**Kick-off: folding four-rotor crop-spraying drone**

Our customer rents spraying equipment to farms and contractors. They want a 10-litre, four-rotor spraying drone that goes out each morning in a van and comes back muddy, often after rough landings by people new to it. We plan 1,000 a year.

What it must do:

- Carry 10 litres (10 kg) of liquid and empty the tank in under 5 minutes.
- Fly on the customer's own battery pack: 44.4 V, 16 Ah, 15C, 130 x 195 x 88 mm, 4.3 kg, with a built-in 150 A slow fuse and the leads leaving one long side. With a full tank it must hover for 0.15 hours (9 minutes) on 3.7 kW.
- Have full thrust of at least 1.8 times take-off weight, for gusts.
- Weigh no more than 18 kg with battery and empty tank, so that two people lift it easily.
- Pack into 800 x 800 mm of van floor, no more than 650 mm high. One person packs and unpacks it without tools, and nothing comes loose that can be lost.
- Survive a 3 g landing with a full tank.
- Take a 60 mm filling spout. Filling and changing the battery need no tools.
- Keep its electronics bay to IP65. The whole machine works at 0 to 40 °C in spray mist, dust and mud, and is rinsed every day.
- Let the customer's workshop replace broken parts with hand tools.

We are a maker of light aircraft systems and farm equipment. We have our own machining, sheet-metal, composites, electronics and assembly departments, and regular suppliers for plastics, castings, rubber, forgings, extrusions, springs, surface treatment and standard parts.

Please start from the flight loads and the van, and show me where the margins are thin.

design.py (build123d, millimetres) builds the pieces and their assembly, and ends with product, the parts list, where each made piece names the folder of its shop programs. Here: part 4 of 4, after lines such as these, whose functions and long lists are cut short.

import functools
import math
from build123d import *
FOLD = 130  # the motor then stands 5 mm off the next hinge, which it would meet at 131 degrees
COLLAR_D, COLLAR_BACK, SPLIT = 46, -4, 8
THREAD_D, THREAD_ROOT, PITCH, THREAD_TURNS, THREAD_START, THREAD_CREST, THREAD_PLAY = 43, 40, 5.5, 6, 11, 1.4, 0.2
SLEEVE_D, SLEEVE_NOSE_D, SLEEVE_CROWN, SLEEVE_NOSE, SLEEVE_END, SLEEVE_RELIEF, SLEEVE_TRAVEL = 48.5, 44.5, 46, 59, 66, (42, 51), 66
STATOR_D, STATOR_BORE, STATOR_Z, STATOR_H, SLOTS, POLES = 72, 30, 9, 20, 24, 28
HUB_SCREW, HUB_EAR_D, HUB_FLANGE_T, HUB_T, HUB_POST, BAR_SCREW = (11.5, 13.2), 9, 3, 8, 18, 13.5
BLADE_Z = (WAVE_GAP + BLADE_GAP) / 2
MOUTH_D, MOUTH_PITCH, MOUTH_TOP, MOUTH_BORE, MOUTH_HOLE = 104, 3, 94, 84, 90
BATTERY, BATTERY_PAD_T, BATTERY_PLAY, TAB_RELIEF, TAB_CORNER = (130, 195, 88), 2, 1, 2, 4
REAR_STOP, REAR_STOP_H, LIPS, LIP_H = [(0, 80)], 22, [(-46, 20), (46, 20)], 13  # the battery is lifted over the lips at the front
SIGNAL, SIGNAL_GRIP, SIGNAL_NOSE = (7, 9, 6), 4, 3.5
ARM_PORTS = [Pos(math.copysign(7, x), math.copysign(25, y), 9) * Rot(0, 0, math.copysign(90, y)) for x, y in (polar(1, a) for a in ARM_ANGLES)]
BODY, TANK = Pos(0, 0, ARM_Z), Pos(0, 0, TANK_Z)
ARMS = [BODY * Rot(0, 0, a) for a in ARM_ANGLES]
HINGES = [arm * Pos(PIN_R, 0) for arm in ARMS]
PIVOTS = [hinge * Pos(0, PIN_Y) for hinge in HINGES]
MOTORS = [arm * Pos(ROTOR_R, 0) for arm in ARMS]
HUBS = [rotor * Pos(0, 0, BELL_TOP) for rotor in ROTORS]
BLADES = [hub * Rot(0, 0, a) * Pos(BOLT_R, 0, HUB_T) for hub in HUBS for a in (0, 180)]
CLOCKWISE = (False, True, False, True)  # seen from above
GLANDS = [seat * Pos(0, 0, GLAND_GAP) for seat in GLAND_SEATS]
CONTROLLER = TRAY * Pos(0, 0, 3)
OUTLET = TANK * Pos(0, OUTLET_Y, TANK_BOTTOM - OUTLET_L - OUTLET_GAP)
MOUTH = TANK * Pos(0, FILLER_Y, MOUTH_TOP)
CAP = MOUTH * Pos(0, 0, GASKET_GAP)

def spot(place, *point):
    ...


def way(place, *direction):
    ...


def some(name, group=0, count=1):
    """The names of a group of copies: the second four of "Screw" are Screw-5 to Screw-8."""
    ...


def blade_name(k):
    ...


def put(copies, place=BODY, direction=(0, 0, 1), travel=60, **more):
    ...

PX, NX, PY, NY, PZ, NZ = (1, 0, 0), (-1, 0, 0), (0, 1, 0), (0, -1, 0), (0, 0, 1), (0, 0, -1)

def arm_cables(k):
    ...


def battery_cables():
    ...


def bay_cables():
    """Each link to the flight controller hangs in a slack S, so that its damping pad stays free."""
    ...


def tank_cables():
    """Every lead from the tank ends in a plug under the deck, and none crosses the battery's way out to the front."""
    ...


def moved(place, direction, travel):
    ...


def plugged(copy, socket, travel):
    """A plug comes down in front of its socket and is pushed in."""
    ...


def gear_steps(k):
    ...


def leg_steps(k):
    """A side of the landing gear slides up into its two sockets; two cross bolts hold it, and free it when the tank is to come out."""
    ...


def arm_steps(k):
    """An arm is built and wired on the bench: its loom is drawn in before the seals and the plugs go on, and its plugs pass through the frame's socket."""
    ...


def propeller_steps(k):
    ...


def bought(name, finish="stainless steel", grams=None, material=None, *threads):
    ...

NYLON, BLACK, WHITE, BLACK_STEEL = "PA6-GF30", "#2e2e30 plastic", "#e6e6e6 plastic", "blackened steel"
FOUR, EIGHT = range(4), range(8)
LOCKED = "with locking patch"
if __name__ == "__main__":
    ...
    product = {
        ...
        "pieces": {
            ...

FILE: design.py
            "Power module": bought("power module 12S to 5 V 3 A and 12 V 2 A", "black plastic", 41),
            "Receiver": bought("2.4 GHz radio and video link with its own aerials, 5 V 2 W", "#44464a plastic", 30),
            "CAN hub": bought("CAN hub 12 V", "black plastic", 25),
            "RTK unit": bought("RTK satellite receiver with heading from two antennas, 5 V 1 W", "black plastic", 30),
            "Satellite antenna": bought("satellite antenna on a ground plane, with compass", "black plastic", 25),
            "Cable gland": bought("GLAND M12", "black plastic"),
            **{name: {**bought("blind rivet ISO 15983 3.2 x 8", finish, material="stainless steel 304"), "set": True} for name, finish in (
                ("Hinge rivet", "stainless steel"), ("Tube rivet", "stainless steel"), ("Side rivet", BLACK_STEEL))},
            **{name: bought(size, "brass") for name, size in (("Canopy insert", "INSERT M3x6"), ("Leg insert", "INSERT M4x8"), ("Tank insert", "INSERT M4x8"), ("Ear insert", "INSERT M5x8"))},
            **{name: bought(size, BLACK_STEEL, material="stainless steel 304") for name, size in (
                ("Sunk canopy screw", "ISO4762 M3x14"), ("Bar screw", f"ISO7380 M3x8 {LOCKED}"), ("Tee bolt", "ISO7380 M3x30"), ("Tee nut", "ISO10511 M3"), ("Ring bolt", "ISO7380 M3x30"), ("Ring nut", "ISO10511 M3"),
                ("Brace bolt", "ISO7380 M3x20"), ("Holder bolt", "ISO7380 M3x16"), ("Clamp nut", "ISO10511 M3"), ("Socket screw", "TAPPING 2.9x9.5"), ("Key pin", "ISO2338 3x5"))},
            **{name: bought(size) for name, size in (
                ("Long canopy screw", "ISO4762 M3x25"), ("Canopy screw", "ISO4762 M3x14"), ("Cover screw", "TAPPING 2.9x13"), ("Board screw", "TAPPING 2.9x9.5"), ("Tray screw", "TAPPING 2.9x9.5"),
                ("Stub bolt", "ISO4762 M4x55"), ("Stub nut", "ISO10511 M4"), ("Stub washer", "ISO7089 M4"), ("Pivot washer", "ISO7089 M6"), ("Pivot nut", "ISO7040 M6"),
                ("Jam nut", "ISO4035 M8"), ("Tank washer", "ISO7089 M5"), ("Lug screw", f"ISO4762 M5x8 {LOCKED}"),
                ("Clamp screw", f"ISO4762 M3x10 {LOCKED}"), ("Motor screw", f"ISO4762 M4x10 {LOCKED}"), ("Hub washer", "ISO7089 M3"), ("Hub screw", f"ISO4762 M3x8 {LOCKED}"),
                ("Blade bolt", f"ISO4762 M5x25 {LOCKED}"), ("Leg bolt", "ISO4762 M4x30"), ("Leg nut", "ISO10511 M4"), ("Leg screw", f"ISO4762 M4x12 {LOCKED}"), ("Tank bolt", f"ISO7380 M5x12 {LOCKED}"),
                ("Plate screw", f"ISO7380 M4x10 {LOCKED}"), ("Fitting screw", f"ISO7380 M4x10 {LOCKED}"), ("Radar screw", "ISO7380 M4x12"), ("Radar nut", "ISO10511 M4"), ("Camera screw", f"ISO7380 M3x8 {LOCKED}"))}},
        "bodies": {
            "frame": ["Frame-1"],
            **{f"arm {k + 1}": [copy for name, count in (
                ("Moving half", 1), ("Outer tube", 1), ("Key pin", 4), ("Tube seal", 1), ("Motor mount", 1), ("Clamp cap", 1), ("Clamp screw", 4), ("Tube rivet", 1), ("Speed controller", 1), ("Motor base", 1),
                ("Motor screw", 4), ("Stator", 1), ("Bearing outer", 2), ("Phase plug", 1), ("Nozzle stem", 1), ("Jam nut", 1), ("Nozzle", 1)) for copy in some(name, k, count)]
               + some("Hose clip", k, 3)[1:] + some("Arm plug", k + 4) + some("Signal plug", k + 4) for k in FOUR},
            **{f"sleeve {k + 1}": some("Lock sleeve", k) for k in FOUR},
            **{f"rotor {k + 1}": [copy for name, count in (
                ("Rotor bell", 1), ("Rotor shaft", 1), ("Magnet ring", 1), ("Bearing inner", 2), ("Bearing spacer", 1), ("Shim", 1), ("Circlip", 1), ("Prop hub", 1), ("Hub washer", 4), ("Hub screw", 4), ("Top bar", 1),
                ("Bar screw", 2), ("Blade bush", 2), ("Wave spring", 2), ("Blade washer", 4), ("Bolt washer", 2), ("Blade bolt", 2)) for copy in some(name, k, count)] for k in FOUR},
            **{f"blade {k + 1}": [blade_name(k)] for k in EIGHT},
            "cap": ["Filler cap-1", "Vent-1", "Cap gasket-1"]},
        "joins": [
            *([copy, "Frame-1", "press"] for copy in some("Canopy insert", 0, 8) + some("Leg insert", 0, 16)),  # knurled, set hot
            *([copy, "Tank-1", "press"] for copy in some("Ear insert", 0, 4) + some("Tank insert", 0, 16)),  # knurled, set hot
            *([copy, "Power board-1", "solder"] for copy in some("Arm socket", 0, 4) + some("Small socket", 0, 2) + some("Battery terminal", 0, 2) + some("Arm fuse", 0, 4)),
            *([f"{name} plug-{k + 1}", f"{name} socket-{k + 1}", "press"] for name, count in (("Arm", 4), ("Small", 2), ("Battery", 1)) for k in range(count)),  # held by their spring contacts
            *([plug, f"Speed controller-{k + 1}", "press"] for k in FOUR for plug in (f"Arm plug-{k + 5}", f"Signal plug-{k + 5}", f"Phase plug-{k + 1}")),
            *([plug, "Flight controller-1", "press"] for plug in some("Signal plug", 0, 4)),
            *([f"{name}-1", "Electronics plate-1", "glue"] for name in ("Damping pad", "Power module", "Receiver", "CAN hub", "RTK unit")),  # adhesive tape
            *([copy, "Electronics plate-1", "glue"] for copy in some("Satellite antenna", 0, 2)),
            ["Canopy gasket-1", "Frame-1", "glue"],  # self-adhesive
            *([pin, f"Moving half-{k + 1}", "glue"] for k in FOUR for pin in some("Key pin", k, 4)),
            ["Filler neck-1", "Tank-1", "weld"], ["Outlet stub-1", "Tank-1", "weld"],  # spin-welded
            ["Cap gasket-1", "Filler cap-1", "press"],
            ["Camera buffer-1", "Battery plate-1", "glue"],  # self-adhesive, like the clips
            *([clip, f"{tube}-{k + 1}", "glue"] for k in FOUR for clip, tube in zip(some("Hose clip", k, 3), ("Stub tube", "Outer tube", "Outer tube"))),
            *([f"Tube seal-{k + 5}", f"Stub tube-{k + 1}", "press"] for k in FOUR),
            ["Battery pad-1", "Battery plate-1", "glue"], ["Flight controller-1", "Damping pad-1", "glue"],
            *([f"{a}-{k + 1}", f"{b}-{k + 1}", how] for k in FOUR for a, b, how in (
                ("Moving half", "Outer tube", "glue"), ("Pivot pin", "Fixed half", "press"), ("Tube seal", "Outer tube", "press"), ("Clamp cap", "Outer tube", "clamp"),
                ("Speed controller", "Motor mount", "glue"), ("Stator", "Motor base", "glue"), ("Magnet ring", "Rotor bell", "glue"), ("Rotor shaft", "Rotor bell", "press"))),
            *([f"Bearing {ring}-{k + 1}", f"{seat}-{k // 2 + 1}", "press"] for k in EIGHT for ring, seat in (("outer", "Motor base"), ("inner", "Rotor shaft"))),
            *([f"Skid cap-{k + 1}", f"Skid-{k // 2 + 1}", "press"] for k in FOUR),
            *([f"Lower brace-{k // 2 + 1}", f"Leg-{k + 1}", "clamp"] for k in FOUR), ["Plug holder-1", "Leg-4", "clamp"],
            *([copy, "Battery-1", "tie"] for copy in some("Battery strap", 0, 2))],  # closed by hook and loop
        "joints": [
            *({"name": f"fold {k + 1}", "type": "hinge", "on": "frame", "moves": f"arm {k + 1}", "at": spot(PIVOTS[k], 0, 0, 0), "axis": [0, 0, -1], "range": [0, FOLD],
               "after": {f"lock {k + 1}": SLEEVE_TRAVEL / PITCH * 360, f"blade fold {2 * k + 1}": 90, f"blade fold {2 * k + 2}": -90},
               "holds_by": [f"Hinge washer-{2 * k + 1}", f"Moving half-{k + 1}"]} for k in FOUR),
            *({"name": f"lock {k + 1}", "type": "screw", "on": f"arm {k + 1}", "moves": f"sleeve {k + 1}", "at": spot(HINGES[k], SPLIT, 0, 0), "axis": way(ARMS[k], *PX), "pitch": PITCH,
               "range": [0, SLEEVE_TRAVEL / PITCH * 360], "comes_out": True} for k in FOUR),
            *({"name": f"rotor {k + 1}", "type": "hinge", "on": f"arm {k + 1}", "moves": f"rotor {k + 1}", "at": spot(MOTORS[k], 0, 0, STATOR_Z), "axis": [0, 0, -1 if CLOCKWISE[k] else 1]} for k in FOUR),
            *({"name": f"blade fold {k + 1}", "type": "hinge", "on": f"rotor {k // 2 + 1}", "moves": f"blade {k + 1}", "at": spot(BLADES[k], 0, 0, BLADE_Z), "axis": [0, 0, 1], "range": [-100, 100],
               "holds_by": [f"Blade washer-{2 * k + 2}", blade_name(k)]} for k in EIGHT),
            {"name": "filler cap", "type": "screw", "on": "frame", "moves": "cap", "at": spot(CAP, 0, 0, 0), "axis": [0, 0, 1], "pitch": MOUTH_PITCH, "range": [0, 18 / MOUTH_PITCH * 360], "comes_out": True}],
        "stops": [stop for k in FOUR for stop in (
            {"joint": f"fold {k + 1}", "at": 0, "between": [f"Outer tube-{k + 1}", f"Fixed half-{k + 1}"]},
            {"joint": f"fold {k + 1}", "at": FOLD, "between": [f"Moving half-{k + 1}", f"Fixed half-{k + 1}"]},
            {"joint": f"lock {k + 1}", "at": 0, "between": [f"Lock sleeve-{k + 1}", f"Fixed half-{k + 1}"]})],
        "drives": [{"joint": f"rotor {k + 1}", "by": [f"Stator-{k + 1}", f"Magnet ring-{k + 1}"], "rated": 2.9, "peak": 6.2, "speed": 4500 * 6} for k in FOUR],
        "tools": [{"on": "Tank-1", "at": spot(TANK, 0, 0, 0), "payload_kg": 10}],
        "carries": [{"on": ["Tank-1"], "newtons": 100}],  # 10 litres; the tank holds 10.4
        # 44.4 V from the battery: 83 A in hover, 108 A at the drives' rating, 235 A at full thrust and 306 A at their peak, for seconds. The battery's 150 A slow fuse, the anti-spark plug
        #   (the isolator; there is no stop button, the handset disarms), two 8 AWG wires, ring lugs, power board. The battery reports its current through the plug's signal pins and the power module.
        #   From the board: each speed controller, 27 A rated and 77 A at the peak, behind an 80 A fuse, by a 12 AWG pair with an XT90 at each end, and on by a plug and three phase leads to its stator;
        #   the pump, 2 A, and the power module by XT30 plugs, each behind a 3 A fuse.
        # 5 V, 3 A, from the power module: flight controller, and from that the receiver, the flow meter and the RTK unit, which takes the heading from its two antennas, 244 apart; their compasses are only the standby.
        # 12 V, 2 A, from the power module: CAN hub with the three radars on one bus, and by way of the controller and the receiver the camera.
        # Signals from the flight controller: one lead through each arm to its speed controller, which reports its current and cuts it at 100 A; one to the pump, in the lead that feeds it.
        # Pins under the deck: pump, three poles: 1 44.4 V, 3 ground, 4 signal. Flow meter, five poles: 1 5 V, 3 ground, 4 pulses.
        #   Radars, camera and battery, four poles: 1 12 V (open for the battery), 3 ground, 2 and 4 data.
        # Liquid: outlet filter, pump, flow meter and manifold on 8 mm hose, then 6 mm hose to each nozzle.
        # The leads outside the body are tied to the legs and the frame; the ties are left out
        "cables": [*battery_cables(), *bay_cables(), *tank_cables(), *(cable for k in FOUR for cable in arm_cables(k))],
        "order": [
            gear_steps(0), gear_steps(1),
            {"group": "plate", "steps": [
                {"put": ["Battery plate-1"]}, put("Battery pad-1"), put(["Camera-1", "Radar-3"], BODY, NY), put(some("Camera screw", 0, 2) + some("Radar screw", 1, 2), BODY, PY),
                put(some("Radar nut", 1, 2), BODY, NY), put("Camera buffer-1", BODY, PY)]},
            {"group": "tank", "steps": [
                {"put": ["Tank-1"]}, put("Filler neck-1"), put("Outlet stub-1", BODY, NZ), put(some("Tank insert", 0, 4)), put(some("Ear insert", 0, 4) + some("Tank insert", 0, 16)[4:], BODY, NZ, 110),
                {"put": ["@plate"], "path": [[0, 0, 3], [0, -40, 0], [0, 0, 140]]}, put(some("Plate washer", 0, 4)), put(some("Plate screw", 0, 4)),
                put("Outlet gasket-1", BODY, NZ), put(["Outlet filter-1", "Pump-1", "Flow meter-1", "Manifold-1", "Radar-1", "Radar bracket-1"], BODY, NZ, 110), put(some("Plate washer", 2, 2), BODY, NZ, 110),
                put(some("Fitting screw", 0, 10) + some("Plate screw", 2, 2), BODY, NZ, 110), put("Radar-2", BODY, PY), put(some("Radar screw", 0, 2), BODY, PY), put(some("Radar nut", 0, 2), BODY, NY, 15)]},
            {"group": "board", "steps": [{"put": ["Power board-1"]}, put(some("Battery terminal", 0, 2) + some("Arm fuse", 0, 4), BODY, NZ), put(some("Arm socket", 0, 4) + some("Small socket", 0, 2))]},
            {"put": ["Frame-1"]}, put(some("Canopy insert", 0, 8)), put(some("Leg insert", 0, 16), BODY, NZ), put("@board"), put(some("Board screw", 0, 4)),
            *({"put": [f"{name}-{k + 1}"], "path": [moved(place, PZ, 10), [0, 0, -50]]} for k, place in enumerate(GLANDS) for name in ("Gland ring", "Cable gland")),
            put(["Bay vent-1", *some("Panel socket", 0, 3), "Three-pole socket-1", "Five-pole socket-1"], BODY, NZ), put(some("Ring lug", 0, 2), BODY, NZ), put(some("Lug screw", 0, 2), BODY, NZ), put(some("Small plug", 0, 2)),
            put("Cover gasket-1", BODY, NZ), put("Lower cover-1", BODY, NZ), put(some("Cover screw", 0, 6), BODY, NZ),
            *(step for k in FOUR for step in arm_steps(k)),
            put(some("Leg socket", 0, 4), BODY, NZ), put(some("Leg screw", 0, 16), BODY, NZ),
            *leg_steps(1), put("@tank", BODY, PX, 330), *leg_steps(0), put(some("Tank washer", 0, 4), BODY, NZ, 30), put(some("Tank bolt", 0, 4), BODY, NZ, 30),
            put([*some("Panel plug", 0, 3), "Three-pole plug-1", "Five-pole plug-1"], BODY, NZ, 30),
            put("Electronics plate-1"), put(some("Tray screw", 0, 6)), put(["Damping pad-1", "Power module-1", "Receiver-1", "CAN hub-1", "RTK unit-1", *some("Satellite antenna", 0, 2)]), put("Flight controller-1"),
            *(plugged(f"Signal plug-{k + 1}", CONTROLLER * port, SIGNAL_NOSE) for k, port in enumerate(ARM_PORTS)),
            put("Canopy gasket-1"), {"group": "canopy", "steps": [{"put": ["Canopy-1"]}, put(some("Post ring", 0, 8), BODY, NZ)]}, put("@canopy", travel=80), put(some("Long canopy screw", 0, 2) + some("Canopy screw", 0, 4) + some("Sunk canopy screw", 0, 2)),
            *(step for k in FOUR for step in propeller_steps(k)),
            put("Filler screen-1", travel=80), {"group": "cap", "steps": [{"put": ["Filler cap-1"]}, put("Vent-1"), put("Cap gasket-1", BODY, NZ)]}, put("@cap"),
            {"put": ["Battery-1"], "path": [[0, 0, LIP_H - BATTERY_PAD_T - 1], [0, -280, 0]]}, {"put": some("Battery strap", 0, 2), "in_place": "tied"}, put("Battery plug-1", BODY, NY, 20)],
        "show": [
            {"move": {f"rotor {k + 1}": 2520 for k in FOUR}, "seconds": 2.5, "steady": True},
            {"move": {**{f"lock {k + 1}": SLEEVE_TRAVEL / PITCH * 360 for k in FOUR}, **{f"blade fold {k + 1}": 90 - 180 * (k % 2) for k in EIGHT}}, "seconds": 1.2},
            {"move": {f"fold {k + 1}": FOLD for k in FOUR}, "seconds": 1.3},
            {"move": {f"fold {k + 1}": 0 for k in FOUR}, "seconds": 1},
            {"move": {**{f"lock {k + 1}": 0 for k in FOUR}, **{f"blade fold {k + 1}": 0 for k in EIGHT}}, "seconds": 1}],
        "spec": {
            "grams": 16300,
            "size": [None, None, 575],
            "volts": 44.4, "watts": 3700, "run_hours": 0.15,  # hovering with a full tank
            "ip": 65,  # of the electronics bay; motors and hinges are open and drain
            "loads": [{"on": "Prop hub-1", "newtons": 130, "way": [0, 0, 1], "at": spot(HUBS[0], 0, 0, HUB_T)}],  # full thrust; the four arms are alike
            "flows": [{"of": "water", "bar": 0.02, "in": spot(MOUTH, 0, 0, -10), "out": spot(OUTLET, 22, 0, -17), "bore": 2.5}]},  # as far as the first hose; the hoses stand among the cables
    }
